Subject: camera drone for next season's range

Hello,

We supply own-label outdoor electronics to a large chain of camera and travel shops, and renew the range with them every year. Next season they want a foldable camera quadcopter with satellite positioning and a three-axis camera gimbal. Plan for 60,000 a year.

It must take off at under 250 g with battery and memory card aboard, because that is the legal class our customers buy. Folded, it has to go into the chain's standard pouch, 160 x 125 x 70 mm inside. We will print 30 minutes of flight and 15 m/s on the box.

The camera must see from level to straight down, in hover and at full forward speed, with no shake from the rotors in the picture. The drone should hold its place by satellite outdoors, and close to the ground without it. It is flown in dry weather from 0 to 40 °C, with our existing controller on 2.4 and 5 GHz.

The battery charges from a 5 V USB-C plug. The card is a microSD, 11 x 15 x 1 mm, and must not stick out. Returns count heavily in our yearly talks, so owners must be able to change the battery by hand and the propeller blades with one small hand tool.

The maker is a plastics moulder with a small metal shop and hand assembly benches. Its tools will not fill a long thin edge under 0.45 mm. Bought cameras arrive with the plugs already on their leads, so nobody can thread those through a small hole.

Please send us a proposal.

Regards,
Purchasing, outdoor range

**Design reasoning**

**What 250 g and 30 minutes leave**

I design for 244 g. Hover then takes 0.244 × 9.81 / 4 = 0.6 N from each rotor. With rotors of 122 mm diameter the ideal power is about 11 W for all four. If rotor, motor and driver together turn 36% of the supply into that, they draw 31 W. Video, camera and ground sensors add about 3 W, so I plan on 34 W.

Half an hour needs 17 Wh. Two pouch cells of 8.66 Wh give 17.3 Wh and weigh 66 g, over a quarter of the aircraft. Rotors of 100 mm would raise the flight power 1.22 times and cut the time to about 25 minutes, so they lose. One cell of the same energy would carry 8.8 A instead of 4.4 A, with four times the heat in the same wires. The cells therefore stand in series, at 7.7 V.

**Folding 318 mm into a pouch**

Open, the rotor discs cover 318 x 269 mm, so the arms must fold. Rigid propellers don't fit either. On a folded front arm, a propeller turned lengthwise would stand 42 mm past the tail and make the whole 186 mm long. Each blade therefore swings on its own shoulder screw, 5 mm from the rotor's axis.

The arms can't all fold at one height. A folded front motor lies 10.3 mm from the rear hinge in plan, while their radii add up to 13.6 mm. The front arms leave the shoulders with their undersides at 43.2 mm and fold back. The rear arms leave low ears at 19.4 mm and fold forward. Concave roofs over the ears let the front motors pass. The price is a fixed order: blades, rear arms, front arms.

**Hinges that finish the movement**

A friction hinge would leave an arm wherever the hand leaves it. I use a face cam: a coil spring presses a keyed acetal cam onto two lobes of glass-filled nylon, whose ramps pull the arm against a moulded stop at both ends of its 109°. The spring, shortened from 6.7 to 5.25 mm, gives 25 to 28 N. A ramp rises 1.2 mm in 30°, so even without friction it holds 25 × 1.2 / 0.524 = 57 N·mm. I estimate that rotor torque and drag at 15 m/s turn the arm with 35 N·mm. Half the ramp is left at each stop for play and wear. Once that is used up, the spring gives 15 N and the ramp 34 N·mm, and friction must do the rest: a folding test has to show the wear.

The pin is 2 mm steel, held above and below the arm. At one and a half times hover speed a rotor lifts about 1.4 N. On the rear arm's 83 mm that puts 1.4 × 83 / 9.3 = 12 N on each end of the root. Flight is a light load; drops will decide the arm, and they need a test.

**Rotors**

Each motor drives its blades directly. Even if all 31 W of flight power reached the shafts, 7.75 W at 10,000 rpm is 7.4 mN·m, against 8 rated and 14 at peak. Two flanged ball bearings, 2 x 5 x 2.5 mm, carry the shaft.

The moulder's limit sets the blade: plain PA6, with a trailing edge of 0.45 mm. A thinner edge would be better in the air. Two hands of blade are needed, as only diagonal rotors turn the same way.

**Keeping the camera level**

At 15 m/s I expect a lean of 22°, so the tilt axis needs from 22° up to 90° down against the body. It has 35° up and 110° down. Three small direct-drive motors turn yaw, roll and tilt, each rated at 3 mN·m. The tilt axis lies 8.4 mm ahead of the yaw axis, with the roll motor behind it as a counterweight. Without that balance, 10 g of camera and tilt motor would, in a sideways lean, load yaw with 0.010 × 9.81 × 8.4 × sin 22° = 0.3 mN·m.

The gimbal's plate rests on four hollow silicone balls. At 0.35 N/mm each under 26 g they give 37 Hz, and pass about a twentieth of the rotors' 167 Hz.

**Battery through the tail, boards above and below**

A hatch on top would leave no room for boards over the pack. The pack slides in from the tail instead, on bevelled rails, and two sprung side catches hold it. Its tray is 16.8 mm high inside for 15.2 mm of cells, because pouches swell. The pack carries its own protection, USB-C charger, power button and charge lamps.

The motor driver board lies above the pack, and the GPS board, with its 18 mm patch, ahead of that board. The main board lies below, where its flow camera and rangefinder see the ground. The card enters at the tail and ends 0.8 mm inside a raised rim, where a fingernail pushes it. I allow 0.15 mm each for screw play and the socket's lock, and 0.1 mm each for moulding, soldering and the card's length. Together they can move the card by 0.6 mm, so without the rim some cards would stick out. A finned heat sink cools the video module through slots in the belly.

**How the pieces are made**

At 60,000 a year nearly all the structure is injection moulded. The shells are PC-ABS with walls of 1.0 to 1.1 mm, and slides form the hinge pockets, the side vents and the card's slot with its rim. Arms and their covers are PA6-GF30, the battery's housing is PC-ABS V0, and the lamp lenses are clear PC. The dampers are moulded in silicone.

Motor bases and bell tops are turned and milled from 6061-T6. Flux rings are turned from mild steel and nickel plated. Shafts are hardened and ground. The two gimbal links are stamped from 1.5 mm 5052 sheet, which asks for plain bends. The heat sink is sawn from an extrusion. Bearings, wound stators, magnets, cells, camera, video module, antennas and connectors are bought.

**Wires past moving joints**

Three motor wires run in each arm, loop round the hinge in a braided sleeve, and are pinched in a 2 mm gap inside the body so that folding doesn't pull on the solder. Twisted, they measure only 2.05 mm, so the gap must become narrower to grip surely. The two dipole antennas stand in the front legs. The camera's leads, plugs on, are laid sideways into a slit in the tilt pivot. Hard stops on yaw and tilt keep them from winding up; roll has no such stop, so its controller limits it to 35° either way. With the power off only the yaw link stops it, near 49°; the leads' slack for that has to be checked.

**Assembly and service**

Motors go onto the arms first, then wire covers and hinge cartridges. The arms are pinned into the hull. Main board, gimbal and heat sink follow in that order, since the heat sink covers the camera's and antennas' sockets. Then come carrier, upper boards, nose, top shell, bottom cover and blades. The owner presses two catches to change the battery and undoes one screw per blade. A broken arm means opening the body and soldering three wires; for a front arm, a glued hinge cover and the heat sink must come out too.

**Check against the brief**

- Under 250 g: to be tested. The design mass is 244 g, but cables, solder and glue may bring it to 248 g before the memory card goes in. Weigh the first article.
- 30 minutes: not met. 17.3 Wh / 34 W is 30.5 minutes to empty cells, with no reserve. The flight controller starts the landing with a tenth of the charge left, which costs 3 minutes and leaves 27. A tenth more cell weighs 6.6 g and would break the 250 g limit: may the box name 27 minutes, if a flight confirms them? The 34 W leaves out gimbal motors, GPS and flight controller.
- 15 m/s: to be tested.
- Pouch: met, at about 144 x 113 x 62 mm in 160 x 125 x 70 mm, with the blades laid back. Nothing latches the blades there; packing trials must show whether they need a clip.
- Camera view: the angles are met in hover and forward flight; that no blade enters the picture at full speed is to be tested. Flying backward, straight down holds only to a lean of 20°.
- Steady picture, and holding position with and without satellites: to be tested.
- 0 to 40 °C: not met. I estimate 72 to 81 °C on the battery board at top speed on a 40 °C day, and no air passes over the driver board. Pouch cells are usually limited to 60 °C, so the battery board needs more copper and transistors of lower resistance, and the driver board an air path through the top shell; both have to be worked out, and copper adds grams. At 0 °C the cells give less charge and voltage, so flight there is to be tested. The model that follows has neither these changes nor the narrower wire gap yet; they and the answer on flight time hold up its release.
- Controller bands: the antennas cover both; the link is to be tested.
- USB-C: met, with a charger for 5 V 2 A and a 9.2 x 3.5 mm opening for the 8.94 x 3.26 mm receptacle. Flush card: met, as it ends 0.8 mm inside its rim and I allow 0.6 mm of scatter.
- Battery and blade changes: met, with 4.9 N on each catch and one small cross-head screwdriver. The blade screws carry thread lock, so spare blades are packed with new screws.
- Thin edges: met, with 0.45 mm on the blades.
- Camera leads with plugs on: met, as 0.4 mm leads enter 1 mm slits from the side.
- 60,000 a year: to be tested. Moulding suits the number, but the hand benches set the rate and must be timed on a pilot run.

design.py (build123d, millimetres) builds the pieces and their assembly, and ends with product, the parts list, where each made piece names the folder of its shop programs. Its other words: bodies: what moves as one, the first standing still; joins: how the copies of a body hold; joints: a tree, each at 0 in the pose drawn; stops: copies that meet at the end of a range; followers: pushed along until they touch; springs: their two ends; cables: drawn only; order: each copy with the way it comes from, and how far; show: about six seconds of the product at work; yearly: how many are made in a year; spec: the ratings, loads, sizes and flows of such a product; drives: what moves each axis; tools: tool points with their payload; balances: it walks, flies, swims or balances. Part 1 of 4:

FILE: design.py
"""Foldable GPS camera quadcopter with a three-axis gimbal, 244 g.

Pieces of the body are drawn in the body's own frame: x to the aircraft's left, the nose toward -y,
z up from the soles of the front legs. The whole aircraft then stands nose up by PITCH.
"""

import functools
import math

from build123d import *


# ---------------------------------------------------------------- layout
PITCH = 3
FRONT_ROTOR, REAR_ROTOR, ROTOR_RADIUS = (96.5, -73.5), (98, 73.5), 61
FRONT_PIVOT, REAR_PIVOT = (25, -39.5), (25, 34)
FOLD = 109
FRONT_SEAT, REAR_SEAT = 49.2, 25.4  # tops of the motor seats
FRONT_ROOT, REAR_ROOT = 43.2, 19.4  # undersides of the arms at their hinges
ROOT_HEIGHT, ROOT_HALF, BARREL_R, ARM_PLAY, HEEL_PLAY = 9.3, 4.2, 4.4, 0.2, 0.6
TILT_Y, TILT_Z, YAW_Y = -68.4, 24, -60

# ---------------------------------------------------------------- shells
WALL, SIDE_WALL, TOP_WALL, DRAFT, SEAM = 1.0, 1.1, 1.1, 0.6, 43
TAIL, DECK_TOP, DECK_FRONT, BELLY = 48.8, 30.5, -31, 12.8
COVER_SEAM, EAR_BOTTOM, EAR_WALL_TOP, BAY_ROOF, BAY_HALF = 20.2, 15.8, 38, 37.4, 20.2
# y, half width at the seam, height of the crown, fullness of the section
BODY = [(-90, 25.4, 52.4, 3.8), (-81, 27.7, 53.8, 3.8), (-74, 28.8, 54.8, 3.8), (-62, 30.1, 56.5, 4), (-47, 31.2, 58.2, 4.5),
        (-32, 32, 59.5, 4.5), (-26, 31.2, 59.9, 4.4), (-21, 28.8, 60.2, 4.2), (-15, 25.6, 60.5, 4), (-10, 23.5, 60.7, 3.9),
        (-3, 22.4, 60.9, 3.8), (10, 22.4, 61, 3.8), (22, 22.4, 60.7, 3.8), (35, 22.4, 59.7, 3.8), (49, 22.4, 58, 3.8), (60, 21.8, 56.4, 3.8)]
WAIST, BILGE = 22.4, 21.6  # half widths of the trunk at the seam and above its lower corners
PANEL_RISE = [(-90, 0.4), (-60, 0.8), (-30, 1.3), (60, 1.3)]
# open end's y, half width there, half width at the closed end, closed end's y, corner
PANEL_FOOT, PANEL_TOP = (-88, 15.6, 13.2, -13, 9), (-88, 12.6, 9.8, -24.5, 6)
RECESS_RIM, RECESS_FLOOR, RECESS_DEPTH = (52, 12.8, 9.4, 20.5, 6), (52, 9.8, 6.8, 26.8, 4), 1.1
NOSE_FOOT, NOSE_LEAN, NOSE_R, NOSE_PANEL = (-79.3, 37.6), 22, 71, 1.5
VENT_YS, VENT_Z, VENT_LENGTH, VENT_WIDTH, VENT_LEAN = (-57.9, -62.4, -66.9), 47.6, 7.4, 1.7, 29
EAR = [(19, 11.4), (32, 24.5), (32, 44.5), (22.3, 46.3), (22.2, TAIL)]
FLARE = [(22.3, 44.4), (22.9, 36), (27, 32.6), (32.6, 31.6)]  # control points of the ear's roof
HINGE_COVER = [(22.9, -17), (24.6, -17), (28, -24), (29.4, -31), (29.4, -45.8), (27, -49.3), (22.9, -49.3)]
HINGE_COVER_ROOM = [(24.1, -20.6), (25.1, -20.6), (26.8, -24.3), (28.1, -31), (27.7, -46), (26.4, -48.1), (24.1, -48.1)]
SCOOP_AT, SCOOP_R, SCOOP_TOP = (38, -41), 13.4, 38.6
GRILLE_YS, GRILLE_X, GRILLE_SLOT = (-18.4, -21.6, -24.8, -28), 18.7, (2.2, 2.1)
BELLY_SLOT_YS, BELLY_SLOT = (-20, -14, -8, -2), (20, 2)
BLISTER_Y, BLISTER_D, BLISTER_Z, KEEL_Z = 26, 17, 9.8, 10.9
HEX_PITCH, HEX_GROOVE, HEX_HEIGHT, GRILLE_DEPTH = (2.95, 2.5), 0.45, 0.35, 0.9
NOSE_POCKET, NOSE_POCKET_DEPTH, NOSE_BEVEL = [(25.9, 44.9), (18.6, 42.5), (21.3, 39), (26.3, 39)], 0.7, 0.9
NOSE_LAMP, NOSE_LAMP_Z, TAIL_LAMP_Y, LAMP_FLANGE = (7, 1.3), 40.8, 37, 0.8

# ---------------------------------------------------------------- fastenings inside
SCREW_D, PILOT_D, CLEAR_D, BOSS_D, HEAD_ROOM, PILOT_DEPTH = 1.4, 1.15, 1.7, 3.2, 3.2, 3.7
SHELL_SCREW_FRONT, SHELL_SCREW_REAR, SHELL_SPIGOT, WAIST_RIB_Y = (27.3, -52.6), (23.4, 42.4), 0.8, 8
COVER_SCREWS, COVER_SCREW_Z = [(14, -27.5), (15, 43.5)], 19
MAIN_SCREWS, MAIN_Z = [(14.5, -20.5), (14.5, 5.5), (14.5, 35.5)], 22
CARRIER_SCREW, CARRIER_Z, CARRIER_LEG = (14.5, -24), 49.6, (18.1, 38)
MOUNT_SCREWS, MOUNT_Z = [(23, -65), (11.5, -28.5)], 42
DECK_WINDOW, DECK_WIRE_HOLE, DECK_RIBBON_HOLE = (0, -26.2, 17, 6), (19, 21.5, 3.2, 7), (19.1, -2, 2.6, 11)  # x, y, sizes
DECK_OPENINGS = [(0, -7.5, 24, 21), (0, 20, 24, 22), (0, 40.5, 18, 9)]  # they lighten the deck
WIRE_GRIP, FRONT_GRIP_X, REAR_GRIP = 2, 19.3, (19, 17)  # the gap in which a motor's three wires are pinched, and where
SHELL_GATE = (14.5, 3.8, 0.4)  # x, width and depth of the pocket in which the top shell's gate is cut off
CARD_WINDOW, CARD_Z, CARD_SCOOP, CARD_RIM = (16.8, 3), 23.3, 0.5, 0.8  # takes the main board's tongue and its push-push socket; the microSD card, 11 x 15 x 1, ends level with the tail, inside the rim

# ---------------------------------------------------------------- hinges
PIN_D, PIN_LENGTH, PIN_DROP, PIN_HEAD, HINGE_BOSS = 2, 15.2, 2.9, (3.8, 0.5), (6, 8.6)
PIN_PLAY, RIVET_PLAY = 0.05, 0.1
RIVET, RIVET_HEAD, RIVET_RIM, RIVET_PRESS = (2.5, 0.2), (3.6, 0.3), (3.3, 0.35), 0.08  # tube and wall; diameter and room of its head and of its rolled rim
THRUST_RING, WASHER = (6.4, 0.15), (5, 2.2, 0.3)  # the washer is ISO 7089 M2
CAM_D, CAM_FLATS, CAM_FOOT, CAM_SINK, CAM_GATE_X = 6.6, 5.4, 4, 1.2, 2.75
CAM_FACE, CAM_RISE, CAM_LIFT, CAM_DISC = 0.2, 1.2, 0.6, 1.2  # at either stop half of the ramp is left for play and wear
LOBE_TOP, TOOTH_TOP, CAM_FLANK = 27.5, 12, 30  # degrees: half of each land, and the ramp
HINGE_SPRING_D, HINGE_SPRING_WIRE, HINGE_SPRING_FREE = 5.2, 0.8, 6.7

# ---------------------------------------------------------------- arms
SEAT_R, SEAT_ROOM_R, SEAT_DEPTH, SEAT_HEIGHT, FRONT_OFFSET = 9.2, 8.15, 3.3, 7.4, 3.5
# along the arm from its pivot: front or outer edge, rear or inner edge, top, underside
FRONT_BEAM = [(0, -4.2, 4.2, 54.4, 43.2), (17, -4.2, 4.2, 54.4, 43.2), (30, -3.8, 3.9, 54, 43.1), (58, -2.8, 3, 52.1, 42.8),
              (62, -3.1, 3, 51.4, 42.8), (67, -5, 3.3, 50, 42.6), (71, -8, 3.7, 49.1, 41.9), (76, -11.3, 4.3, 48.6, 41.8), (96, -11.3, 4.3, 48.6, 41.8)]
REAR_BEAM = [(0, -4.2, 4.2, 30.4, 19.4), (18, -4.2, 4.2, 30.4, 19.4), (30, -3.8, 3.8, 29.9, 19.4), (62, -2.7, 2.7, 28.2, 19.4),
             (66, -2.9, 2.9, 27.5, 19.3), (71, -4, 4, 26.2, 18.7), (75, -5.8, 5.8, 25.3, 18.2), (80, -8, 8, 24.8, 18.1), (100, -8, 8, 24.8, 18.1)]
FRONT_STEP, REAR_STEP = (16.5, 29.5), (22, 15.5)  # where the root's low top ends, at -y and at +y
FRONT_LEG_TURN, REAR_LEG_TURN = -16, 9
# inner and outer radius, inner and outer width; at the sole, then under the seat
FRONT_LEG, FRONT_LEG_TOP = [(7, 12.5, 9.4, 6.4), (6.9, 12.9, 12, 8.6)], 45.4
REAR_LEG, REAR_LEG_TOP, REAR_SOLE = [(6.9, 10, 8.2, 5.6), (6.7, 10.3, 9.6, 7)], 18.9, 8.2
WIRE_WINDOW = (8, 5.6, 4.4)  # middle along the arm, length, height
ARM_COVER, SCREW_ACCESS, COVER_STOPS, COVER_STOP = 0.9, 3.6, (14, 38, 60), 0.5

# ---------------------------------------------------------------- rotor motors; heights from the seat's top
BELL_D, BELL_BOTTOM, BELL_SEAM, BELL_TOP, BELL_WEB = 18, 0.3, 5.7, 7.3, 5.1
FLUX_BORE, MAGNET_BORE, STATOR_D, STATOR_BOTTOM, STATOR_STACK = 17, 15.2, 14.8, 1, 3
MAGNET_SEAT, RING_NICKEL = 16.8, 0.01  # the flux ring's bore behind the magnets, and the plating that both its bores leave room for
MAGNET_GAP, STATOR_YOKE = 1.3, 0.6  # between two magnets; the iron that joins the teeth
BELL_WINDOW, BELL_SPOKE, BELL_PAD, BELL_CORNER, BELL_SPIGOT, BELL_HUB = (2.3, 7.7), 1, 4.2, 0.8, 4.2, 2.9
BASE_D, BASE_FLANGE, BASE_SHOULDER, BASE_TUBE, BASE_SCREW_R = 13.6, 2.2, 7.6, 6.6, 5
BASE_FLAT = 4.1  # from the axis to the three flats that lighten the flange between its screws
SHAFT_BORE, BELL_SEAT_D = 2, 2.02
PRESS_FIT, BOND_GAP = 0.006, 0.02  # a bearing's outer ring is pressed in; its shaft slips through, and is bonded with retaining compound
CLIP_GROOVE, CLIP_THICK, SHAFT_TAIL = 1.5, 0.4, 0.8  # retaining washer DIN 6799 size 1.5
ROTOR_BEARING, GIMBAL_BEARING = (5, 2.5, 6.2, 0.6), (4, 1.2, 4.8, 0.3)  # outside, width, flange, its thickness
BLADE_PIVOT, HUB_D, HUB_HEIGHT, HUB_SINK, SHOULDER_D = 5, 6.2, 4.5, 1.3, 2.5
# radius, leading and trailing edge across, their heights over the bell, thickness
BLADE = [(5, -2.1, 2.1, 3.5, 2.7, 1.9), (9, -3.3, 3.2, 3.8, 2, 1.85), (13, -4.6, 5.9, 4, 1.2, 1.6), (17.5, -5.4, 9.2, 4.15, 0.7, 1.4),
         (23, -5.8, 8.7, 4.25, 0.9, 1.3), (39, -5.1, 5.8, 4.5, 2.3, 1.05), (55, -3.2, 3.4, 4.8, 3.8, 0.85), (63, -1.9, 2.1, 4.9, 4.4, 0.75)]
BLADE_SWING, BLADE_STOW = (-132, 126), 20  # until it meets its twin; stowed blades lie this far outward of their arm
BLADE_TIP, BLADE_TAIL = 2.75, 0.45  # the tip's radius; the trailing edge runs out to the least that unfilled nylon fills
ROTOR_ANGLES = {"front left": -105, "front right": -50, "rear left": -54, "rear right": -147}

# ---------------------------------------------------------------- gimbal
DRUM_R, DRUM_HALF, FORK_HALF, FORK_BACK, LINK_SHEET, LINK_R, LINK_BEND = 7.85, 10.7, 11, 13.4, 1.5, 6.7, 1.5
CAP_FACE, CAP_RAISED, CAP_HALF, CAP_CHANNEL, CAP_SCREW = 14.7, 15.3, 7.2, 2.8, (8.6, 5)
SNOUT_Y, WINDOW, WINDOW_R, LENS_X, MODULE, MODULE_BACK = -9.2, (16.6, 9.5), 2.4, -3, 8.2, 3.6
GIMBAL_D, GIMBAL_LENGTH, GIMBAL_FLANGE, GIMBAL_TUBE, GIMBAL_TUBE_TOP = 13, 6.6, 1.5, 5.4, 4.4
GIMBAL_CUP_BORE, GIMBAL_CUP_RIM, GIMBAL_MAGNET_BORE, GIMBAL_SCREW_R, GIMBAL_SINK = 11.9, 1.8, 10.7, 4.3, 0.4
GIMBAL_MAGNET_GAP, GIMBAL_YOKE = 0.6, 0.5
CUP_HOLE_D, CUP_HOLE_R, CUP_HOLE_ANGLE = 3.7, 3.9, 55  # four holes lighten a cup's floor, and the link that it carries covers them
LINK_HOLE, LINK_SCREW_HOLE, YAW_CUP_Z, YAW_PILOT_HOLE = 3.5, 1.8, 41.3, 8.4
GIMBAL_SHAFT_HEAD, GIMBAL_SHAFT_TOP = 2.7, 6.5
LEAD_NOTCH, LEAD_NOTCH_R, HALL_ANGLE = 3, 5.2, 75  # width and centre of the notch for a motor's leads; between its two sensors
CABLE_SLIT, FORK_SLIT, END_SLIT_ANGLE = 1, 1.6, 52  # the camera's leads are laid into the tilt pivot from the side, with their plugs on
# Shore 30 A: four dampers of 0.35 N/mm carry 26 g at 37 Hz, and pass a twentieth of the rotors' shake at 167 Hz
DAMPERS, DAMPER_BALL, DAMPER_WALL, DAMPER_NECK, DAMPER_HEAD = [(15.2, -69.5), (15.2, -46)], 7.4, 0.5, 2.8, 4.2
GIMBAL_BOARD_SCREWS, GIMBAL_BOARD_Z = [(10.8, -54)], 51.2
YAW_RANGE, ROLL_RANGE, TILT_RANGE = (-20, 20), (-35, 35), (-35, 110)  # at 15 m/s the aircraft leans 22 degrees
YAW_STOP_X, YAW_STOP_D, TILT_PEG, TILT_GROOVE, TILT_OVERRUN = 9.2, 3, 1.7, (2, 1.3), 3  # hard stops that keep the cables from winding up

# ---------------------------------------------------------------- battery, boards
PACK_NOSE, PACK_MOUTH, PACK_HALF, PACK_BOTTOM, PACK_TOP = -21, 49, 16.9, 30.7, 49.4  # 16.8 high inside: the cells may swell by a tenth
PACK_WALL, PACK_LID, PACK_DRAFT, PACK_KEY, PACK_LEAD_IN, PACK_PLAY = 0.9, 1, 0.5, 1.6, 1, 0.2  # the key: its lower corners are bevelled, and run in the hull's rails
RAIL_YS, RAIL_TOP, GUIDE_YS, GUIDE_DEPTH = (-19, 47.3), 31.45, (-19, 34), 3  # the hull's rails and the carrier's guides
CELL, CELL_FRONT = (31, 65, 7.6), -19.6
CAP_SCREWS, CAP_PLAY, PACK_SILL = [(15.4, 51.8), (-15.4, 51.8)], 0.05, 33.4
CAP_END, CAP_RECESS = 58.6, 1.0
CATCH_Y, CATCH_Z, CATCH_PAD, CATCH_OUT, CATCH_STOP, CATCH_TRAVEL = 53.2, 41.3, (5.4, 11.6), 23.6, 20.2, 1.2
CATCH_SPRING_D, CATCH_SPRING_WIRE, CATCH_SPRING_SEATS, CATCH_SPRING_FREE = 2.6, 0.35, (15.4, 22.2), 8.6  # 4.9 N frees a catch
LATCH_Y, LATCH_X = 46.3, 20.3  # front face and inner face of the hull's tail posts
POWER_Z, POWER_D, GAUGE_Z, GAUGE_D, GAUGE_PITCH = 46.8, 7, 52.2, 1.6, 3
USB_OPENING, USB_MOUTH_Z = (9.2, 3.5), 31.1  # USB-C receptacle, 8.94 x 3.26 over its shell; its mouth lies in the cap's skin
PACK_BOARD_Y, PACK_BOARD, PACK_BOARD_SCREWS = 51, (27, 22), [(10.5, 44), (-10.5, 44)]
THIN_BOARD, MAIN_BOARD, DECK_BOARD_Z = 0.8, 0.8, 52.8
DRIVER_BOARD, DRIVER_SCREWS = (31, 0, 44), [(12.3, 3), (12.3, 41)]  # width, front and rear edge
GPS_BOARD, GPS_SCREWS = (28, -37.5, -2), [(11.3, -34.7), (11.3, -4.8)]
PATCH, PATCH_THICK, PATCH_Y, PATCH_FEED = 18, 2, -27, 1.7
GIMBAL_BOARD = (27, -68, -41)
MAIN_OUTLINE = [(17.4, -23.8), (17.4, 39), (11, 39), (11, 43), (8.2, 45), (8.2, 47.8)]
VIDEO_Y, VIDEO_MODULE, PAD, PAD_THICK, PAD_SQUEEZE = -7.5, (22, 26, 2.2), (20, 24), 0.5, 0.1
SINK_LENGTH, SINK_FIN_PITCH, SINK_FIN, SINK_BOTTOM = 30, 2.8, 0.85, 15.8
PLUG, PLUG_Y, PLUG_PITCH, PLUG_BLADE, SOCKET_LEAD_IN = (17, 4.5, 2.05), 44.2, 2.5, (0.5, 1.8), 0.6
# where the cables plug in
MOTOR_PADS_X, MOTOR_PADS_YS, MOTOR_PAD_PITCH = 13.7, (14.5, 30), 2.6
DRIVER_LINK, MAIN_DRIVER_LINK, MAIN_GPS_LINK, MAIN_GIMBAL_LINK, GPS_LINK = (0, 4.6), (7.4, -2), (-6, -20.6), (5.2, -19.2), (0, -32)
NOSE_LAMP_LINK, TAIL_LAMP_LINK, VIDEO_LEDGE, ANTENNA_LINK_X = (11, -63.6), (-8, 35), 3, 8
CELL_PADS, THERMISTOR_PADS = [(-9.8, 35.5), (9.8, 35.5), (11.2, 39.6)], (-11.8, 39.4)  # plus, minus, middle: x and z

# ---------------------------------------------------------------- sizes that follow
FRONT_LENGTH = math.sqrt(math.dist(FRONT_ROTOR, FRONT_PIVOT) ** 2 - FRONT_OFFSET ** 2)
REAR_LENGTH = math.dist(REAR_ROTOR, REAR_PIVOT)
FRONT_SWEEP = math.degrees(math.atan2(FRONT_ROTOR[1] - FRONT_PIVOT[1], FRONT_ROTOR[0] - FRONT_PIVOT[0]) + math.atan2(FRONT_OFFSET, FRONT_LENGTH))
REAR_SWEEP = math.degrees(math.atan2(REAR_ROTOR[1] - REAR_PIVOT[1], REAR_ROTOR[0] - REAR_PIVOT[0]))
DECK_BOTTOM = DECK_TOP - WALL
NOTCH_TOP = FRONT_ROOT + ROOT_HEIGHT + ARM_PLAY
ARM_TOP = ROOT_HEIGHT + THRUST_RING[1]
SPRING_SEAT, SPRING_ROOF = CAM_FACE + 2 * CAM_RISE - CAM_LIFT + CAM_DISC, ARM_TOP - WALL
HINGE_SPRING_FITTED = SPRING_ROOF - SPRING_SEAT
CLIP_SEATS = {"front": PIN_DROP + ARM_TOP + WASHER[2], "rear": PIN_DROP + DECK_TOP - REAR_ROOT}  # over the pin's head
SINK_BASE = MAIN_Z - VIDEO_MODULE[2] - PAD_THICK + PAD_SQUEEZE
ROLL_CUP_Y = TILT_Y + FORK_BACK + LINK_SHEET
ROLL_BASE_Y = ROLL_CUP_Y + GIMBAL_LENGTH
PLATE_Z = YAW_CUP_Z + GIMBAL_LENGTH
CAP_INSIDE = CAP_END - CAP_RECESS - WALL
PACK_Z, PACK_FLOOR, PACK_RIM = (PACK_BOTTOM + PACK_TOP) / 2, PACK_BOTTOM + PACK_WALL, PACK_TOP - PACK_LID
PACK_FOOT = PACK_HALF - (PACK_RIM - PACK_BOTTOM) * math.tan(math.radians(PACK_DRAFT)) - PACK_KEY  # half width of the pack's flat underside
# Each arm as its left-hand version; "fold" is the way it folds, seen from above, "foot" the way its fixed cam lies
ARMS = {
    "front": dict(pivot=FRONT_PIVOT, sweep=FRONT_SWEEP, fold=1, foot=90, motor=(FRONT_LENGTH, -FRONT_OFFSET), root=FRONT_ROOT, seat=FRONT_SEAT,
                  beam=FRONT_BEAM, step=FRONT_STEP, leg=FRONT_LEG, leg_turn=FRONT_LEG_TURN, leg_top=FRONT_LEG_TOP, sole=0),
    "rear": dict(pivot=REAR_PIVOT, sweep=REAR_SWEEP, fold=-1, foot=0, motor=(REAR_LENGTH, 0), root=REAR_ROOT, seat=REAR_SEAT,
                 beam=REAR_BEAM, step=REAR_STEP, leg=REAR_LEG, leg_turn=REAR_LEG_TURN, leg_top=REAR_LEG_TOP, sole=REAR_SOLE),
}
CUT, KEEP = Mode.SUBTRACT, Mode.INTERSECT


# ================================================================ drawing aids
def blend(rows, s):
    """The row at s, on smooth curves through rows that never overshoot them."""
    rates = [[(v - u) / (b[0] - a[0]) for u, v in zip(a[1:], b[1:])] for a, b in zip(rows, rows[1:])]
    slopes = [rates[0], *([2 * p * q / (p + q) if p * q > 0 else 0 for p, q in zip(a, b)] for a, b in zip(rates, rates[1:])), rates[-1]]
    k = max(min(sum(r[0] <= s for r in rows) - 1, len(rows) - 2), 0)
    h = rows[k + 1][0] - rows[k][0]
    t = (s - rows[k][0]) / h
    return [(1 + 2 * t) * (1 - t) ** 2 * a + t * (1 - t) ** 2 * h * p + t * t * (3 - 2 * t) * b + t * t * (t - 1) * h * q
            for a, b, p, q in zip(rows[k][1:], rows[k + 1][1:], slopes[k], slopes[k + 1])]


def spread(a, b, count):
    return [a + (b - a) * k / (count - 1) for k in range(count)]


def lean(height, degrees=DRAFT):
    return height * math.tan(math.radians(degrees))


def polar(r, degrees, about=(0, 0)):
    return about[0] + r * math.cos(math.radians(degrees)), about[1] + r * math.sin(math.radians(degrees))


def pairs(*spots):
    """Each spot, and its twin on the other side."""
    return [(side * x, *rest) for x, *rest in spots for side in (1, -1)]


def twins(*solids):
    return [*solids, *(s.mirror(Plane.YZ) for s in solids)]


def whole(half):
    """A symmetric outline from its +x half."""
    return [*half, *((-x, *rest) for x, *rest in reversed(half) if x)]


def grown(points, by):
    """A polygon with each side moved outward."""
    turn = math.copysign(1, sum(a[0] * b[1] - b[0] * a[1] for a, b in zip(points, points[1:] + points[:1])))
    out = []
    for a, b, c in zip(points[-1:] + points[:-1], points, points[1:] + points[:1]):
        m, n = (Vector(q[1] - p[1], p[0] - q[0]).normalized() * turn for p, q in ((a, b), (b, c)))
        shift = (m + n) * (by / (1 + m.dot(n)))
        out.append((b[0] + shift.X, b[1] + shift.Y))
    return out


def level(points, z):
    return Wire.make_polygon([(x, y, z) for x, y in points])


def prism(points, z0, z1, draft=0.0):
    """A polygon raised from z0 to z1; it narrows toward z1 by the draft."""
    if not draft:
        return Solid.extrude(Face(level(points, z0)), (0, 0, z1 - z0))
    return Solid.make_loft([level(points, z0), level(grown(points, -lean(abs(z1 - z0), draft)), z1)], ruled=True)


def rectangle(x, y, width, length):
    return [(x - width / 2, y - length / 2), (x + width / 2, y - length / 2), (x + width / 2, y + length / 2), (x - width / 2, y + length / 2)]


def brick(x0, x1, y0, y1, z0, z1):
    return Solid.make_box(abs(x1 - x0), abs(y1 - y0), abs(z1 - z0), Plane((min(x0, x1), min(y0, y1), min(z0, z1))))


def across(points, x0, x1):
    """A profile in y and z, drawn out along x."""
    return Solid.extrude(Face(Wire.make_polygon([(x0, y, z) for y, z in points])), (x1 - x0, 0, 0))


def along(points, y0, y1, draft=0.0):
    """A profile in x and z, drawn out along y; it narrows toward y1 by the draft."""
    return prism(points, -y0, -y1, draft).rotate(Axis.X, 90)


def span(x0, x1, z0, z1):
    return rectangle((x0 + x1) / 2, (z0 + z1) / 2, abs(x1 - x0), abs(z1 - z0))


def rod(start, end, d, draft=0.0):
    """A round boss or hole of diameter d at its start; it narrows toward its end by the draft."""
    way = Vector(end) - Vector(start)
    plane = Plane(start, z_dir=way)
    return Solid.make_cone(d / 2, d / 2 - lean(way.length, draft), way.length, plane) if draft else Solid.make_cylinder(d / 2, way.length, plane)


def post(at, d, z0, z1, draft=0.0):
    return rod((*at, z0), (*at, z1), d, draft)


def rounded(plane, width, height, radius):
    """A rounded rectangle about a plane's origin."""
    wire = Wire.make_rect(width, height)
    return plane * wire.fillet_2d(radius, wire.vertices())


def turned(profile):
    """A section in radius and height, ready to revolve about z."""
    return Face(Wire.make_polygon([(r, 0, z) for r, z in profile]))


def curve(points):
    return Edge.make_spline([Vector(p) for p in points], parameters=list(range(len(points))))


def bezier_loop(*runs):
    """A closed outline from runs of control points."""
    return Wire([Edge.make_line(*run) if len(run) == 2 else Edge.make_bezier(*run) for run in runs])


def on_arm(arm, s, t, folded=False):
    """The body's x and y of a point s along a left arm and t across it."""
    angle = arm["sweep"] + folded * arm["fold"] * FOLD
    return polar(t, angle + 90, polar(s, angle, arm["pivot"]))


# ================================================================ the skin
def half_width(y, inset):
    slope = blend(BODY, y + 0.5)[0] - blend(BODY, y - 0.5)[0]
    return blend(BODY, y)[0] - inset * math.hypot(1, slope)


def arch(y, inset=0.0, rise=0.0, count=21):
    """Points of the upper skin across y, from a little under the seam on the left to the same on the right."""
    a, (_, crown, n), foot = half_width(y, inset), blend(BODY, y), SEAM - 2
    fine = []
    for t in spread(0, math.pi, 601):
        z = foot + (crown + rise - inset - foot) * round(math.sin(t), 12) ** (2 / n)
        fine.append(Vector((a - lean(z - SEAM, 1.5)) * math.copysign(abs(round(math.cos(t), 12)) ** (2 / n), math.cos(t)), y, z))
    run = [0]
    for p, q in zip(fine, fine[1:]):
        run.append(run[-1] + (q - p).length)
    points = []
    for s in spread(0, run[-1], count):
        k = min(sum(r <= s for r in run), len(run) - 1)
        points.append(fine[k - 1] + (fine[k] - fine[k - 1]) * ((s - run[k - 1]) / (run[k] - run[k - 1])))
    return points


def skin_height(x, y):
    a, crown, n = blend(BODY, y)
    return SEAM - 2 + (crown - SEAM + 2) * (1 - abs(x / a) ** n) ** (1 / n)


def upper_skin(inset, ys, rise=lambda y: 0):
    rows = [arch(y, inset, rise(y)) for y in ys]
    return Solid.make_loft([Wire([curve(p), Edge.make_line(p[-1], p[0])]) for p in rows])


def tongue(shape, height):
    """The U-shaped outline of the raised panel or of the tail's recess."""
    y0, w0, w1, y1, corner = shape
    yc = y1 - math.copysign(corner, y1 - y0)
    side = [(w0 + (w1 - w0) * f ** 2, y0 + (yc - y0) * f) for f in (0, 0.2, 0.4, 0.58, 0.73, 0.85, 0.94)]
    end = [(w1 * math.cos(t) ** 0.55, yc + (y1 - yc) * math.sin(t) ** 0.8) for t in (0.1, 0.45, 0.8, 1.15, 1.42)]
    points = [(x, y, height(x, y)) for x, y in whole([*side, *end, (0, y1)])]
    return Wire([curve(points), Edge.make_line(points[-1], points[0])])


def bevel(lower, upper, z_lower, z_upper):
    """A plug whose bevel runs between two outlines that follow the skin."""
    return Solid.make_loft([tongue(lower, lambda x, y: SEAM + 3), tongue(lower, z_lower), tongue(upper, z_upper), tongue(upper, lambda x, y: 66)], ruled=True)


@functools.cache
def canopy(inset):
    """All that the top shell encloses, with its raised panel and the recess at the tail."""
    rise = lambda y: blend(PANEL_RISE, y)[0]
    panel = bevel(PANEL_FOOT, PANEL_TOP, lambda x, y: skin_height(x, y) - inset - 0.15, lambda x, y: skin_height(x, y) - inset + rise(y) + 0.15)
    recess = bevel(RECESS_FLOOR, RECESS_RIM, lambda x, y: skin_height(x, y) - inset - RECESS_DEPTH - 0.15, lambda x, y: skin_height(x, y) - inset + 0.15)
    with BuildPart() as skin:
        add(upper_skin(inset, spread(-90, 54, 37)))
        add(panel & upper_skin(inset, spread(-90, -6, 22), rise))
        add(recess - upper_skin(inset, spread(14, 56, 8), lambda y: -RECESS_DEPTH), mode=CUT)
    return skin.part


def keel_runs(y, inset):
    """Control points of the lower skin across y: rim, underside of the shoulder, flank and bilge."""
    a, flank, bilge, floor = half_width(y, inset), WAIST - 0.35 - inset, BILGE - inset, BELLY + inset
    reach = a - 0.2 - flank
    up = inset * min(reach / 3, 1)
    top, foot = (a + lean(2, 2), SEAM + 2), (flank, 33 + up)
    shoulder = [top, (a - 0.1, 41.5 + up), (a - 0.15, 39.2 + up), (a - 0.2, 38.2 + up), (a - 0.2 - 0.1 * reach, 38.6 + up),
                (flank + 0.1 * reach + 0.1, 35.7 + up), (flank + 0.1, 36.2 + up), (flank + 0.07, 35.4 + up), foot]
    corner = [(bilge, COVER_SEAM + 0.6), (bilge - 0.15, 15.6 + 0.45 * inset), (18.6 - 0.45 * inset, floor), (13.5, floor)]
    return [[(x, y, z) for x, z in run] for run in (shoulder, [foot, corner[0]], corner)]


@functools.cache
def keel(inset):
    """All that the hull and the front of the bottom cover enclose."""
    sections = []
    for y in spread(-90, 22, 29):
        left = keel_runs(y, inset)
        right = [[(-x, y, z) for x, y, z in reversed(run)] for run in reversed(left)]
        sections.append(bezier_loop(*left, [left[-1][-1], right[0][0]], *right, [right[-1][-1], left[0][0]]))
    return Solid.make_loft(sections)


def behind_nose(depth):
    """What lies deeper than this behind the nose's leaning, curved face."""
    up = Vector(0, -math.sin(math.radians(NOSE_LEAN)), math.cos(math.radians(NOSE_LEAN)))
    centre = Vector(0, *NOSE_FOOT) + Vector(0, up.Z, -up.Y) * NOSE_R
    return Solid.make_cylinder(NOSE_R - depth, 120, Plane(centre - up * 70, x_dir=(1, 0, 0), z_dir=up))


def before_nose(depth):
    return brick(-40, 40, -100, -60, 30, 70) - behind_nose(depth)


def nose_y(x, z, depth=0.0):
    tilt = math.radians(NOSE_LEAN)
    return NOSE_FOOT[0] - (z - NOSE_FOOT[1]) * math.tan(tilt) + (NOSE_R - math.sqrt((NOSE_R - depth) ** 2 - x * x)) / math.cos(tilt)


def under_flare(inset, y0=5, y1=TAIL + 6):
    """What lies under the concave roofs of both ears, out to their tips and on down."""
    left = [(x - inset * (1, 1, 0.4, 0)[k], y0, z - inset * (0, 0.7, 1.1, 1)[k]) for k, (x, z) in enumerate(FLARE)]
    right = [(-x, y, z) for x, y, z in reversed(left)]
    feet = (left[-1][0], y0, 20), (right[0][0], y0, 20)
    loop = bezier_loop(left, [left[-1], feet[0]], feet, [feet[1], right[0]], right, [right[-1], left[0]])
    return Solid.extrude(Face(loop), (0, y1 - y0, 0))


def bay_cut(inset=0.0):
    """The open bay under the nose, which leaves the hull's mouth leaning forward."""
    with BuildSketch(Plane.YZ.offset(-40)) as side:
        Polygon((-43.6 + inset, 8), (-50 + inset, BAY_ROOF + inset), (-100, BAY_ROOF + inset), (-100, 8), align=None)
        fillet(side.vertices().group_by(Axis.Y)[-1].sort_by(Axis.X)[-1], 4.5 + inset)
    return Solid.extrude(side.sketch.face(), (80, 0, 0))


def cover_zone(gap=0.0):
    """Where the bottom cover takes over from the hull."""
    return across([(-41 + gap, 10), (-31 + gap, COVER_SEAM), (30, COVER_SEAM), (30, 5), (-41 + gap, 5)], -30, 30)


def ear_block(inset=0.0, top=SEAM):
    """The rear of the hull with both ears; it widens upward."""
    points = grown(whole(EAR), -inset)
    return Solid.make_loft([level(grown(points, -lean(DECK_TOP - EAR_BOTTOM)), EAR_BOTTOM), level(grown(points, lean(top - DECK_TOP)), top)], ruled=True)


# ================================================================ top shell
def nose_vents():
    """The three leaning slots on the left of the nose, drawn out sideways."""
    with BuildSketch(Plane.YZ.offset(25.5)) as slots:
        with Locations(*[(y, VENT_Z) for y in VENT_YS]):
            SlotOverall(VENT_LENGTH, VENT_WIDTH, rotation=90 + VENT_LEAN)
    return [Solid.extrude(face, (16, 0, 0)) for face in slots.sketch.faces()]


def ear_roofs():
    """The skirts that sweep from the top shell's sides out over the ears."""
    with BuildPart() as roofs:
        add(under_flare(0))
        add([under_flare(WALL, 4, TAIL + 7), brick(-30, 30, 46.2, 60, 20, 40.9)], mode=CUT)
        add(prism(whole([(21, 14.5), (22.1, 14.5), *EAR[1:3], (23.1, 46.2), (23.1, TAIL + 3)]), DECK_TOP, SEAM + 0.9), mode=KEEP)
    return roofs.part


def arm_notch():
    """The long opening in the left shoulder in which the front arm swings."""
    arm = ARMS["front"]
    edge = [on_arm(arm, s, -ROOT_HALF - ARM_PLAY) for s in (-4, 16)]
    return prism([*edge, (42, -7.2), (18.5, -7.2), (18.5, -40)], SEAM - 3, NOTCH_TOP, 1)


@functools.cache
def make_top_shell():
    with BuildPart() as room:
        add(canopy(TOP_WALL))
        add([post(at, BOSS_D, SEAM - 3, 62, -DRAFT) for at in pairs(SHELL_SCREW_FRONT)], mode=CUT)
        add([prism(rectangle(x + math.copysign(2, x), y, 4, 1.4), SEAM - 3, 62, -DRAFT) for x, y in pairs(SHELL_SCREW_FRONT)], mode=CUT)
        add([post(at, 5, FRONT_ROOT - PIN_DROP + CLIP_SEATS["front"] + CLIP_THICK + 0.3, 62, -DRAFT) for at in pairs(FRONT_PIVOT)], mode=CUT)  # upper bearings of the hinge pins
    with BuildPart() as shell:
        add(canopy(0))
        add(room.part, mode=CUT)
        add(brick(-40, 40, -100, 60, 30, SEAM), mode=CUT)
        add(ear_roofs())
        add([post(at, BOSS_D, SEAM - SHELL_SPIGOT, SEAM + 0.1, -DRAFT) for at in pairs(SHELL_SCREW_FRONT)])  # spigots that take the hinges' side load into the hull
        add([post(at, BOSS_D, DECK_TOP, SEAM, -DRAFT) & under_flare(0.5) for at in pairs(SHELL_SCREW_REAR)])
        add([before_nose(NOSE_PANEL), brick(-40, 40, TAIL, 70, 20, 70)], mode=CUT)
        add(twins(arm_notch(), *nose_vents()), mode=CUT)
        add(prism(rectangle(SHELL_GATE[0], TAIL, SHELL_GATE[1], 2 * SHELL_GATE[2]), SEAM, 62), mode=CUT)  # keeps the gate's vestige off the battery
        add([post(at, PILOT_D, SEAM - 2, SEAM - SHELL_SPIGOT + PILOT_DEPTH) for at in pairs(SHELL_SCREW_FRONT)], mode=CUT)
        add([post(at, PILOT_D, DECK_TOP - 1, DECK_TOP + PILOT_DEPTH) for at in pairs(SHELL_SCREW_REAR)], mode=CUT)
        add([post(at, PIN_D + PIN_PLAY, SEAM, FRONT_ROOT - PIN_DROP + PIN_LENGTH + 0.3) for at in pairs(FRONT_PIVOT)], mode=CUT)
    return shell.part


# ================================================================ hull
SKIRT = [(20, 14.3), (22.2, 14.3), (33, 25.2), (33, LATCH_Y + 0.2), (LATCH_X + 1, LATCH_Y + 0.2), (LATCH_X + 1, 30), (20, 30)]  # where the top shell covers the left ear


def rear_pocket(grow=0.0):
    """The plan of the left ear's pocket: its two straight walls are the rear arm's stops."""
    arm, half, r = ARMS["rear"], ROOT_HALF + 0.02 + grow, BARREL_R + HEEL_PLAY + grow
    first, last = REAR_SWEEP + 90, REAR_SWEEP - FOLD + 270
    heel = [polar(r, a, REAR_PIVOT) for a in spread(first, last, 4)]
    return [on_arm(arm, 20, half), on_arm(arm, 2.4, half), *heel, on_arm(arm, 2.4, -half, True), on_arm(arm, 22, -half, True), (42, 10)]


def rear_pocket_tool():
    """What is open in the left ear: the pocket, the groove for the fixed cam's foot and the way in for the wires."""
    x, y = REAR_PIVOT
    low, high = REAR_ROOT - ARM_PLAY, REAR_ROOT + ROOT_HEIGHT + ARM_PLAY
    wedge = along([(x - 7, low + lean(7)), (x + 18, low - lean(18)), (x + 18, high + lean(14)), (x - 7, high - lean(11))], 5, 55)
    half, end = CAM_FOOT / 2 + 0.05, x - CAM_D / 2 - 0.1
    groove = prism([(end, y - half), (x + 16, y - half - lean(19)), (x + 16, y + half + lean(19)), (end, y + half)], REAR_ROOT - CAM_SINK, REAR_ROOT + 1)
    mouth = lambda reach, more: Wire.make_polygon([(x + reach, y + u * (half + more), z) for u, z in ((-1, low + 1), (-1, REAR_ROOT - CAM_SINK - more), (1, REAR_ROOT - CAM_SINK - more), (1, low + 1))])
    lead_in = Solid.make_loft([mouth(5.6, -0.1), mouth(7.2, 0.5), mouth(16, 0.6)], ruled=True)
    return (prism(rear_pocket(), 10, 40) & wedge).fuse(groove, lead_in, brick(18.5, x, 22.5, 29.5, REAR_ROOT + 2.3, REAR_ROOT + 8))


def card_slot():
    """The card's window in the tail, which widens into a scoop for the fingernail."""
    stations = (TAIL - 2.5, 0), (TAIL - 0.7, 0), (TAIL, CARD_SCOOP), (TAIL + 12, CARD_SCOOP + 0.2)
    return Solid.make_loft([Wire.make_polygon([(x, y, z) for x, z in grown(rectangle(0, CARD_Z, *CARD_WINDOW), more)]) for y, more in stations], ruled=True)


def battery_rail():
    """The left rail carries the pack from end to end and centres it by its bevel; a pack that is upside down stops at the rail's end."""
    foot, seat = PACK_FOOT + PACK_PLAY, PACK_BOTTOM - 0.05
    edge = foot + RAIL_TOP - PACK_BOTTOM
    return along([(foot - 1.3, DECK_TOP - 0.3), (foot - 1.3, seat), (foot - 0.05, seat), (edge, RAIL_TOP), (edge + WALL, RAIL_TOP), (edge + WALL, DECK_TOP - 0.3)], *RAIL_YS)


def hinge_well(grow=0.0):
    """The hollow under the left front hinge, which its oval cover closes."""
    return prism(grown(HINGE_COVER, grow + 0.1), 30, SEAM - WALL + grow, DRAFT)


def under_deck(inset=0.0):
    """What lies under the battery bay's deck, behind the camera bay's rear wall."""
    return across([(DECK_FRONT + inset, DECK_TOP - inset), (30, DECK_TOP - inset), (30, 5), (DECK_FRONT + inset - lean(DECK_TOP - 5), 5)], -40, 40)


def upper_room():
    """The hull's inside as seen from above: camera bay, shoulders and battery bay."""
    with BuildPart() as room:
        add(keel(SIDE_WALL))
        add([under_deck(), brick(-40, 40, 16.5, 30, 5, 50), brick(-40, 40, -100, -49, BAY_ROOF - 2, BAY_ROOF + WALL) & bay_cut(WALL)], mode=CUT)
        add(prism(grown(whole([(20, 13.9), (31, 24.9), (31, 43.6), (LATCH_X + 1, 45.3), (LATCH_X + 1, LATCH_Y), (LATCH_X, LATCH_Y), (LATCH_X, TAIL + 2)]), 0), DECK_TOP, SEAM + 2, -DRAFT))
        add(twins(prism([(21.6, -50.5), (36, -50.5), (36, -7.8), (20.1, -7.8), (20.1, -30), (21.6, -30)], 29, SEAM + 3, DRAFT)), mode=CUT)  # shelves of the front hinges
        add([post(at, HEAD_ROOM + 1.8, SEAM + 3, 30, -DRAFT) for at in pairs(SHELL_SCREW_FRONT)], mode=CUT)
        add([post(at, BOSS_D, MOUNT_Z, 29 if at[1] > DECK_FRONT else BAY_ROOF, -DRAFT) for at in pairs(*MOUNT_SCREWS)], mode=CUT)
    return room.part


def lower_room():
    """The hull's inside under the deck, round the main board."""
    plan = whole([(20.6, DECK_FRONT + WALL), (20.6, 14.6), (30.8, 24.9), (30.8, 43.5), (21.1, 45.3), (21.1, TAIL - 1.15)])
    with BuildPart() as room:
        add(prism(plan, EAR_BOTTOM - 1, DECK_BOTTOM, DRAFT))
        add(twins(prism(rear_pocket(WALL), REAR_ROOT - CAM_SINK - WALL, DECK_TOP, -DRAFT), post(REAR_PIVOT, 4.4, REAR_ROOT - PIN_DROP, DECK_TOP)), mode=CUT)
        add([post(at, BOSS_D, MAIN_Z + MAIN_BOARD, DECK_TOP, -DRAFT) for at in pairs(*MAIN_SCREWS)], mode=CUT)
        add([post(at, BOSS_D, COVER_SCREW_Z, DECK_TOP, -DRAFT) for at in pairs(*COVER_SCREWS)], mode=CUT)
        add([prism(rectangle(x, y - 2, 1.4, 2.4), COVER_SEAM, DECK_TOP, -DRAFT) for x, y in pairs(COVER_SCREWS[0])], mode=CUT)
    return room.part


def front_stops():
    """The block and the wall on the left shelf against which the front arm stands, open and folded."""
    arm, half = ARMS["front"], ROOT_HALF + 0.02
    opened = [on_arm(arm, s, t) for s, t in ((3.6, -half), (6.6, -half), (6.6, -half - 4.6), (3.6, -half - 4.6))]
    folded = [on_arm(arm, 12, half, True), on_arm(arm, 16, half, True), (21.9, -8), (20.3, -8), (20.3, -27.2)]
    return prism(opened, SEAM - 0.5, SEAM + 3, DRAFT), prism(folded, SEAM - 0.5, NOTCH_TOP - 0.4, DRAFT)

@functools.cache
def make_hull():
    with BuildPart() as tail:
        add(ear_block())
        add(twins(brick(WAIST - 1.2, 40, 0, 60, DECK_TOP, SEAM + 1)), mode=CUT)
        add(ear_block() & under_flare(WALL + 0.05))
        add(across([(TAIL, DECK_TOP), (TAIL - lean(SEAM + 1 - DECK_TOP), SEAM + 1), (60, SEAM + 1), (60, DECK_TOP)], -30, 30), mode=CUT)
    with BuildPart() as hull:
        add(keel(0))
        add([cover_zone(), bay_cut(), before_nose(NOSE_PANEL), brick(-40, 40, -100, 40, SEAM, 50)], mode=CUT)
        add(twins(prism(SKIRT, DECK_TOP + 0.5, SEAM + 1) - under_flare(WALL + 0.05), brick(0, 40, 17.5, 40, 5, 50)), mode=CUT)
        add(tail.part)
        add(twins(prism(SKIRT, EAR_WALL_TOP, SEAM + 1)), mode=CUT)
        add([upper_room(), lower_room()], mode=CUT)
        add(prism(rectangle(0, -70, 2 * BAY_HALF, 50), 30, SEAM), mode=CUT)  # the gimbal's opening
        add(twins(rear_pocket_tool(), hinge_well()), mode=CUT)
        add(along(grown(rectangle(0, CARD_Z, *CARD_WINDOW), CARD_SCOOP + WALL), TAIL - 0.5, TAIL + CARD_RIM, DRAFT))  # the rim that keeps the card from sticking out
        add(card_slot(), mode=CUT)
        # front hinges: a keyed seat for the fixed cam, the pin's boss and the stops
        add(twins(prism(rectangle(*FRONT_PIVOT, *HINGE_BOSS), SEAM - 0.5, FRONT_ROOT - PIN_DROP), *front_stops()))
        add([prism(rectangle(*at, CAM_FOOT + 0.1, CAM_D + 0.2), FRONT_ROOT - CAM_SINK, SEAM + 0.1) for at in pairs(FRONT_PIVOT)], mode=CUT)
        add([post(at, PIN_D + PIN_PLAY, 39, SEAM) for at in pairs(FRONT_PIVOT)], mode=CUT)
        add([post(at, PIN_D + PIN_PLAY, 10, DECK_TOP + 1) for at in pairs(REAR_PIVOT)], mode=CUT)
        # a rib in each side of the waist, whose tongue backs the top shell against a hand's grip
        add(twins(prism(rectangle(20.8, WAIST_RIB_Y, 1.8, 1.4), DECK_TOP - 0.3, SEAM, DRAFT), prism(rectangle(WAIST - TOP_WALL - 0.61, WAIST_RIB_Y, 1, 1), SEAM - 0.5, SEAM + 1.8, DRAFT)))
        add([post(at, BOSS_D, COVER_SCREW_Z, COVER_SEAM + 0.1, -DRAFT) for at in pairs(COVER_SCREWS[0])])  # down to the bottom cover's bosses
        # battery bay: guide rails, a stop, and posts for the carrier
        add(twins(battery_rail()))
        add(brick(-12, 12, PACK_NOSE - 1.1, PACK_NOSE + 0.08, DECK_TOP - 0.3, DECK_TOP + 3))
        add([post(at, BOSS_D, CARRIER_Z, DECK_TOP - 0.3, -DRAFT) for at in pairs(CARRIER_SCREW)])
        # ways through the deck, and lightening windows
        holes = [DECK_WINDOW, *pairs(DECK_WIRE_HOLE, (*REAR_GRIP, WIRE_GRIP, 2.4), DECK_RIBBON_HOLE, (CARRIER_LEG[0] + 0.05, CARRIER_LEG[1], 2.1, 3.2)), *DECK_OPENINGS]
        add([prism(rectangle(*hole), DECK_BOTTOM - 0.1, DECK_TOP + 0.1) for hole in holes], mode=CUT)
        # screw holes
        add([post(at, HEAD_ROOM, SEAM - SHELL_SPIGOT - WALL, 30, -DRAFT) for at in pairs(SHELL_SCREW_FRONT)], mode=CUT)
        add([post(at, BOSS_D + 0.15, SEAM - SHELL_SPIGOT, SEAM + 1, -DRAFT) for at in pairs(SHELL_SCREW_FRONT)], mode=CUT)
        add([post(at, CLEAR_D, 40, SEAM + 1) for at in pairs(SHELL_SCREW_FRONT)], mode=CUT)
        add([post(at, CLEAR_D, DECK_BOTTOM - 1, DECK_TOP + 1) for at in pairs(SHELL_SCREW_REAR)], mode=CUT)
        for spots, z, way in ((MAIN_SCREWS, MAIN_Z + MAIN_BOARD, 1), (COVER_SCREWS, COVER_SCREW_Z, 1), (MOUNT_SCREWS, MOUNT_Z, -1), ([CARRIER_SCREW], CARRIER_Z, -1)):
            add([post(at, PILOT_D, z - way * 0.1, z + way * PILOT_DEPTH) for at in pairs(*spots)], mode=CUT)
    return hull.part


def scoop(grow=0.0):
    """The round relief under the left shoulder, over the folded rear motor."""
    return post(SCOOP_AT, 2 * (SCOOP_R + grow), SCOOP_TOP + grow, 30, -8)


@functools.cache
def make_hinge_cover_left():
    plan = prism(HINGE_COVER, 30, SEAM - WALL, DRAFT)
    with BuildPart() as room:
        add(prism(HINGE_COVER_ROOM, SEAM, 30, DRAFT) & keel(1.3))
        add(scoop(1.1), mode=CUT)
    with BuildPart() as cover:
        add(plan & keel(0))
        add([room.part, scoop(), prism(grown(rectangle(*FRONT_PIVOT, *HINGE_BOSS), 0.1), FRONT_ROOT - PIN_DROP - PIN_HEAD[1] - 0.1, SEAM)], mode=CUT)
    return cover.part


def mirrored(piece, plane):
    with BuildPart() as other:
        add(piece)
        mirror(about=plane, mode=Mode.REPLACE)
    return other.part


def make_hinge_cover_right():
    return mirrored(make_hinge_cover_left(), Plane.YZ)


# ================================================================ bottom cover
@functools.cache
def belly(inset):
    """All that the bottom cover encloses: the trunk's bilge, the pan under the ears, the keel and the sensor blister."""
    rim = grown(whole(EAR), -lean(DECK_TOP - EAR_BOTTOM) - inset)
    knee = grown(whole([(14.4, 9), (17.5, 20), (17.5, 43), (16, 45), (14, 46.5)]), -0.5 * inset)
    foot = grown(whole([(11, 10.8), (12.4, 20), (12.4, 36), (11, 38), (9, 39.5)]), -0.5 * inset)
    pan = [level(grown(rim, 0.02), EAR_BOTTOM + 0.6), level(rim, EAR_BOTTOM - 1 + 0.8 * inset), level(knee, BELLY + 0.15 + inset), level(foot, KEEL_Z + inset)]
    with BuildPart() as skin:
        add(keel(inset) & brick(-30, 30, -46, 21, 5, COVER_SEAM + 1.5))
        add(twins(grille_recess(inset)), mode=CUT)
        add(Solid.make_loft(pan, ruled=True))
        add(Solid.make_cone(BLISTER_D / 2 - 2.6 - 0.4 * inset, BLISTER_D / 2 + 0.9 - 0.4 * inset, 1.7, Plane((0, BLISTER_Y, BLISTER_Z + inset))))
    return skin.part


def grille_recess(inset):
    """The flat scoop in the left bilge that leads to the cooling slots."""
    def facet(y, depth):
        d = depth + inset
        return Wire.make_polygon([(21.5 - 0.8 * d, y, 17.7 + 0.75 * d), (16.9 - 0.7 * d, y, 12.4 + 0.75 * d), (16.9 + 0.3 - 0.7 * d, y, 8), (26, y, 8), (26, y, 18.2 + 0.75 * d)])
    return Solid.make_loft([facet(-7 + 0.5 * inset, -1.0), facet(-16.5, 0.45), facet(-29.6 - 0.6 * inset, 0.45), facet(-31.4 - 0.6 * inset, -1.0)], ruled=True)


@functools.cache
def make_bottom_cover():
    with BuildPart() as room:
        add(belly(WALL))
        add([post(at, HEAD_ROOM + 1.9, COVER_SCREW_Z, 8, -DRAFT) for at in pairs(*COVER_SCREWS)], mode=CUT)
    with BuildPart() as cover:
        add(belly(0))
        add(cover_zone(0.05).fuse(brick(-40, 40, 10, 60, 5, EAR_BOTTOM)), mode=KEEP)
        add(ear_block(-0.05), mode=CUT)
        add(room.part, mode=CUT)
        add([post(at, HEAD_ROOM + 1.8, COVER_SCREW_Z, EAR_BOTTOM - 0.5) for at in pairs(COVER_SCREWS[1])])
        add([post(at, HEAD_ROOM, COVER_SCREW_Z - WALL, 8, -DRAFT) for at in pairs(*COVER_SCREWS)], mode=CUT)
        add([post(at, CLEAR_D, 15, COVER_SCREW_Z + 1) for at in pairs(*COVER_SCREWS)], mode=CUT)
        with BuildSketch(Plane.XY.offset(5)):
            with Locations(*pairs(*[(GRILLE_X, y) for y in GRILLE_YS])):
                Rectangle(*GRILLE_SLOT)
            with Locations(*[(0, y) for y in BELLY_SLOT_YS]):
                SlotOverall(*BELLY_SLOT)
            with Locations((-2.7, BLISTER_Y)):  # flow camera
                Circle(2.1)
            with Locations((2.9, BLISTER_Y)):  # rangefinder
                RectangleRounded(3, 5.4, 1)
            with Locations((0, TAIL_LAMP_Y)):  # tail lamp
                Rectangle(*NOSE_LAMP)
        extrude(amount=13, mode=CUT)
    return cover.part


# ================================================================ nose panel
def nose_outline(inset):
    """The nose's outline, seen from the front, where the shells end."""
    points = []
    for k in range(21):
        p = arch(-80, inset)[k]
        for _ in range(3):
            p = arch(nose_y(p.X, p.Z, NOSE_PANEL), inset)[k]
        points.append((p.X, p.Z))
    return points


def nose_plate(inset, y0, y1, shrink=0.0):
    """The panel's outline with its chin and tab, drawn out along y; it is smaller by shrink at y0."""
    top = nose_outline(inset)
    x = top[0][0]
    low = BAY_ROOF + inset
    chin = [(x - 0.5, 39 + inset), (x - 2.4, low), (BAY_HALF + inset, low), (15.8 + 0.5 * inset, 40.8 + inset), (5.6, 40.8 + inset), (4.3, 39.1 + inset)]

    def loop(y, scale):
        bow = [(px * scale, y, 43 + (pz - 43) * (2 * scale - 1)) for px, pz in top]
        under = [bow[0], *((px * scale, y, 43 + (pz - 43) * (2 * scale - 1)) for px, pz in whole(chin)), bow[-1]]
        return Wire([curve(bow), *(Edge.make_line(a, b) for a, b in zip(under, under[1:]))])

    return Solid.make_loft([loop(y0, 1 - shrink), loop(y1, 1)], ruled=True)


def grille_field(inset):
    """The outline of the honeycomb field in x and z: its bow and its three straight sides."""
    bow = whole([(26.3 - 1.4 * inset, 46.5 + 0.4 * inset), (24.6 - 0.7 * inset, 49 - 0.6 * inset), (20.5, 50.7 - inset), (11, 51.6 - inset), (0, 51.8 - inset)])
    return [bow, *straight_runs([bow[-1], (-15.9, 43.2 + inset), (15.9, 43.2 + inset), bow[0]])]


def corner_pocket(inset):
    """The outline of the pocket in the panel's left corner."""
    corners = grown(NOSE_POCKET, -inset)
    return straight_runs([*corners, corners[0]])


def straight_runs(corners):
    return [list(zip(spread(a[0], b[0], 5), spread(a[1], b[1], 5))) for a, b in zip(corners, corners[1:])]


def nose_recess(outline):
    """A plug whose bevel runs from an outline on the nose's face down to the honeycomb's ground."""
    stations = (-0.1, lambda x, z: -95), (-0.1, lambda x, z: nose_y(x, z, -0.1)), (NOSE_BEVEL, lambda x, z: nose_y(x, z, GRILLE_DEPTH + 0.1)), (NOSE_BEVEL, lambda x, z: -70)
    return Solid.make_loft([Wire([curve([(x, y(x, z), z) for x, z in run]) for run in outline(inset)]) for inset, y in stations], ruled=True)


NOSE_LAMP_Y = nose_y(0, NOSE_LAMP_Z) + 1.1


def nose_lamp_window(wider=0.0, front=-90):
    return brick(-NOSE_LAMP[0] / 2 - wider, NOSE_LAMP[0] / 2 + wider, front, -70, NOSE_LAMP_Z - NOSE_LAMP[1] / 2, NOSE_LAMP_Z + NOSE_LAMP[1] / 2)


@functools.cache
def make_nose_panel():
    dx, dz = HEX_PITCH
    a, h = dx * 2 / 3 - HEX_GROOVE * 0.6, (dz - HEX_GROOVE) / 2
    cell = [(a, 0), (a / 2, h), (-a / 2, h), (-a, 0), (-a / 2, -h), (a / 2, -h)]
    spots = [(i * dx, 44.3 + (j + i % 2 / 2) * dz) for i in range(-8, 9) for j in range(-1, 4)]
    with BuildPart() as comb:
        add([along([(x + u, z + v) for u, v in cell], -92, -70) for x, z in spots])
        add(behind_nose(GRILLE_DEPTH - HEX_HEIGHT), mode=KEEP)
    with BuildPart() as field:
        add(nose_recess(grille_field))
        add([behind_nose(GRILLE_DEPTH), comb.part], mode=CUT)
    with BuildPart() as panel:
        add(nose_plate(0, -90, -66) & behind_nose(0))
        add(behind_nose(NOSE_PANEL), mode=CUT)
        add((nose_plate(SIDE_WALL + 0.25, -90, -66) & behind_nose(1)) - behind_nose(NOSE_PANEL + 0.7))  # the spigot that enters the shells
        add(field.part, mode=CUT)
        add(twins(nose_recess(corner_pocket) - behind_nose(NOSE_POCKET_DEPTH)), mode=CUT)
        add([nose_lamp_window(), nose_lamp_window(LAMP_FLANGE + 0.05, NOSE_LAMP_Y)], mode=CUT)
    return panel.part


def make_lamp_lens():
    """A clear bar with a flange; one lies in the nose's tab, one in the keel."""
    with BuildPart() as lens:
        Box(NOSE_LAMP[0] - 0.1, NOSE_LAMP[1] - 0.1, 1, align=(Align.CENTER, Align.CENTER, Align.MAX))
        Box(NOSE_LAMP[0] + 2 * LAMP_FLANGE, NOSE_LAMP[1] - 0.1, 1.2, align=(Align.CENTER, Align.CENTER, Align.MIN))
    return lens.part


# ================================================================ arms, each drawn as the left one: x from its pivot outward
def beam(arm, inset, start):
    """The arm's tapering beam with its bevelled back; it runs on below the underside."""
    sections, chamfer_size = [], 1.0 - 0.45 * inset
    for s in spread(start, arm["motor"][0] - 3, 34):
        y0, y1, top, _ = blend(arm["beam"], s)
        before, after = blend(arm["beam"], s - 0.5), blend(arm["beam"], s + 0.5)
        y0, y1 = y0 + inset * math.hypot(1, after[0] - before[0]), y1 - inset * math.hypot(1, after[1] - before[1])
        low, knee = arm["root"] - 4, top - inset - chamfer_size
        out, tuck = lean(4, 1), lean(knee - arm["root"], 1)
        points = [(y0 - out, low), (y0 + tuck, knee), (y0 + tuck + chamfer_size, top - inset), (y1 - tuck - chamfer_size, top - inset), (y1 - tuck, knee), (y1 + out, low)]
        sections.append(Wire.make_polygon([(s, y, z) for y, z in points]))
    return Solid.make_loft(sections)


def below_arm(arm, rise=0.0, reach=30):
    """All that lies under the arm's underside."""
    length = arm["motor"][0]
    line = [(s, -reach, blend(arm["beam"], s)[3] + rise) for s in spread(10, length - 2, 24)]
    a, b = line[0], line[-1]
    corners = [b, (length + reach, -reach, b[2]), (length + reach, -reach, -reach), (-reach, -reach, -reach), (-reach, -reach, a[2]), a]
    loop = Wire([Edge.make_spline(line, tangents=[(1, 0, 0), (1, 0, 0)]), *(Edge.make_line(p, q) for p, q in zip(corners, corners[1:]))])
    return Solid.extrude(Face(loop), (0, 2 * reach, 0))


def root_step(arm, inset=0.0):
    """Takes the top of the root down, as far as a slanting ramp, so that it passes under the shell."""
    (s0, s1), z = arm["step"], arm["root"] + ROOT_HEIGHT - inset
    rate = (s1 - s0) / (2 * ROOT_HALF)
    plan = lambda more: [(-8, -6), (s0 - rate * (6 - ROOT_HALF) + more, -6), (s1 + rate * (6 - ROOT_HALF) + more, 6), (-8, 6)]
    return Solid.make_loft([level(plan(0.8 * inset), z), level(plan(0.8 * inset + 6), z + 4)], ruled=True)


def leg_frame(arm):
    return Pos(*arm["motor"]) * Rot(0, 0, arm["leg_turn"])


def leg_loft(arm, heights, half):
    """Sections along a leg; half gives one side's corners from its radii and widths there."""
    sections, hip = [], arm["beam"][-1][4]
    for z in heights:
        f, tuck = (min(z, hip) - arm["sole"]) / (hip - arm["sole"]), lean(max(z - hip, 0))
        side = half(*(u + (v - u) * f - k * tuck for u, v, k in zip(*arm["leg"], (0, 1, 2, 2))))
        sections.append(level([*side, *((r, -w) for r, w in reversed(side))], z))
    return leg_frame(arm) * Solid.make_loft(sections, ruled=True)


def leg_body(arm):
    """A leg's trapezoid, from its sole up into the seat."""
    return leg_loft(arm, (arm["sole"], arm["beam"][-1][4], arm["seat"] - 1), lambda r0, r1, w0, w1: [(r1, w1 / 2 - 0.5), (r1 - 0.5, w1 / 2 + 0.15), (r0 + 1.2, w0 / 2), (r0, w0 / 2)])
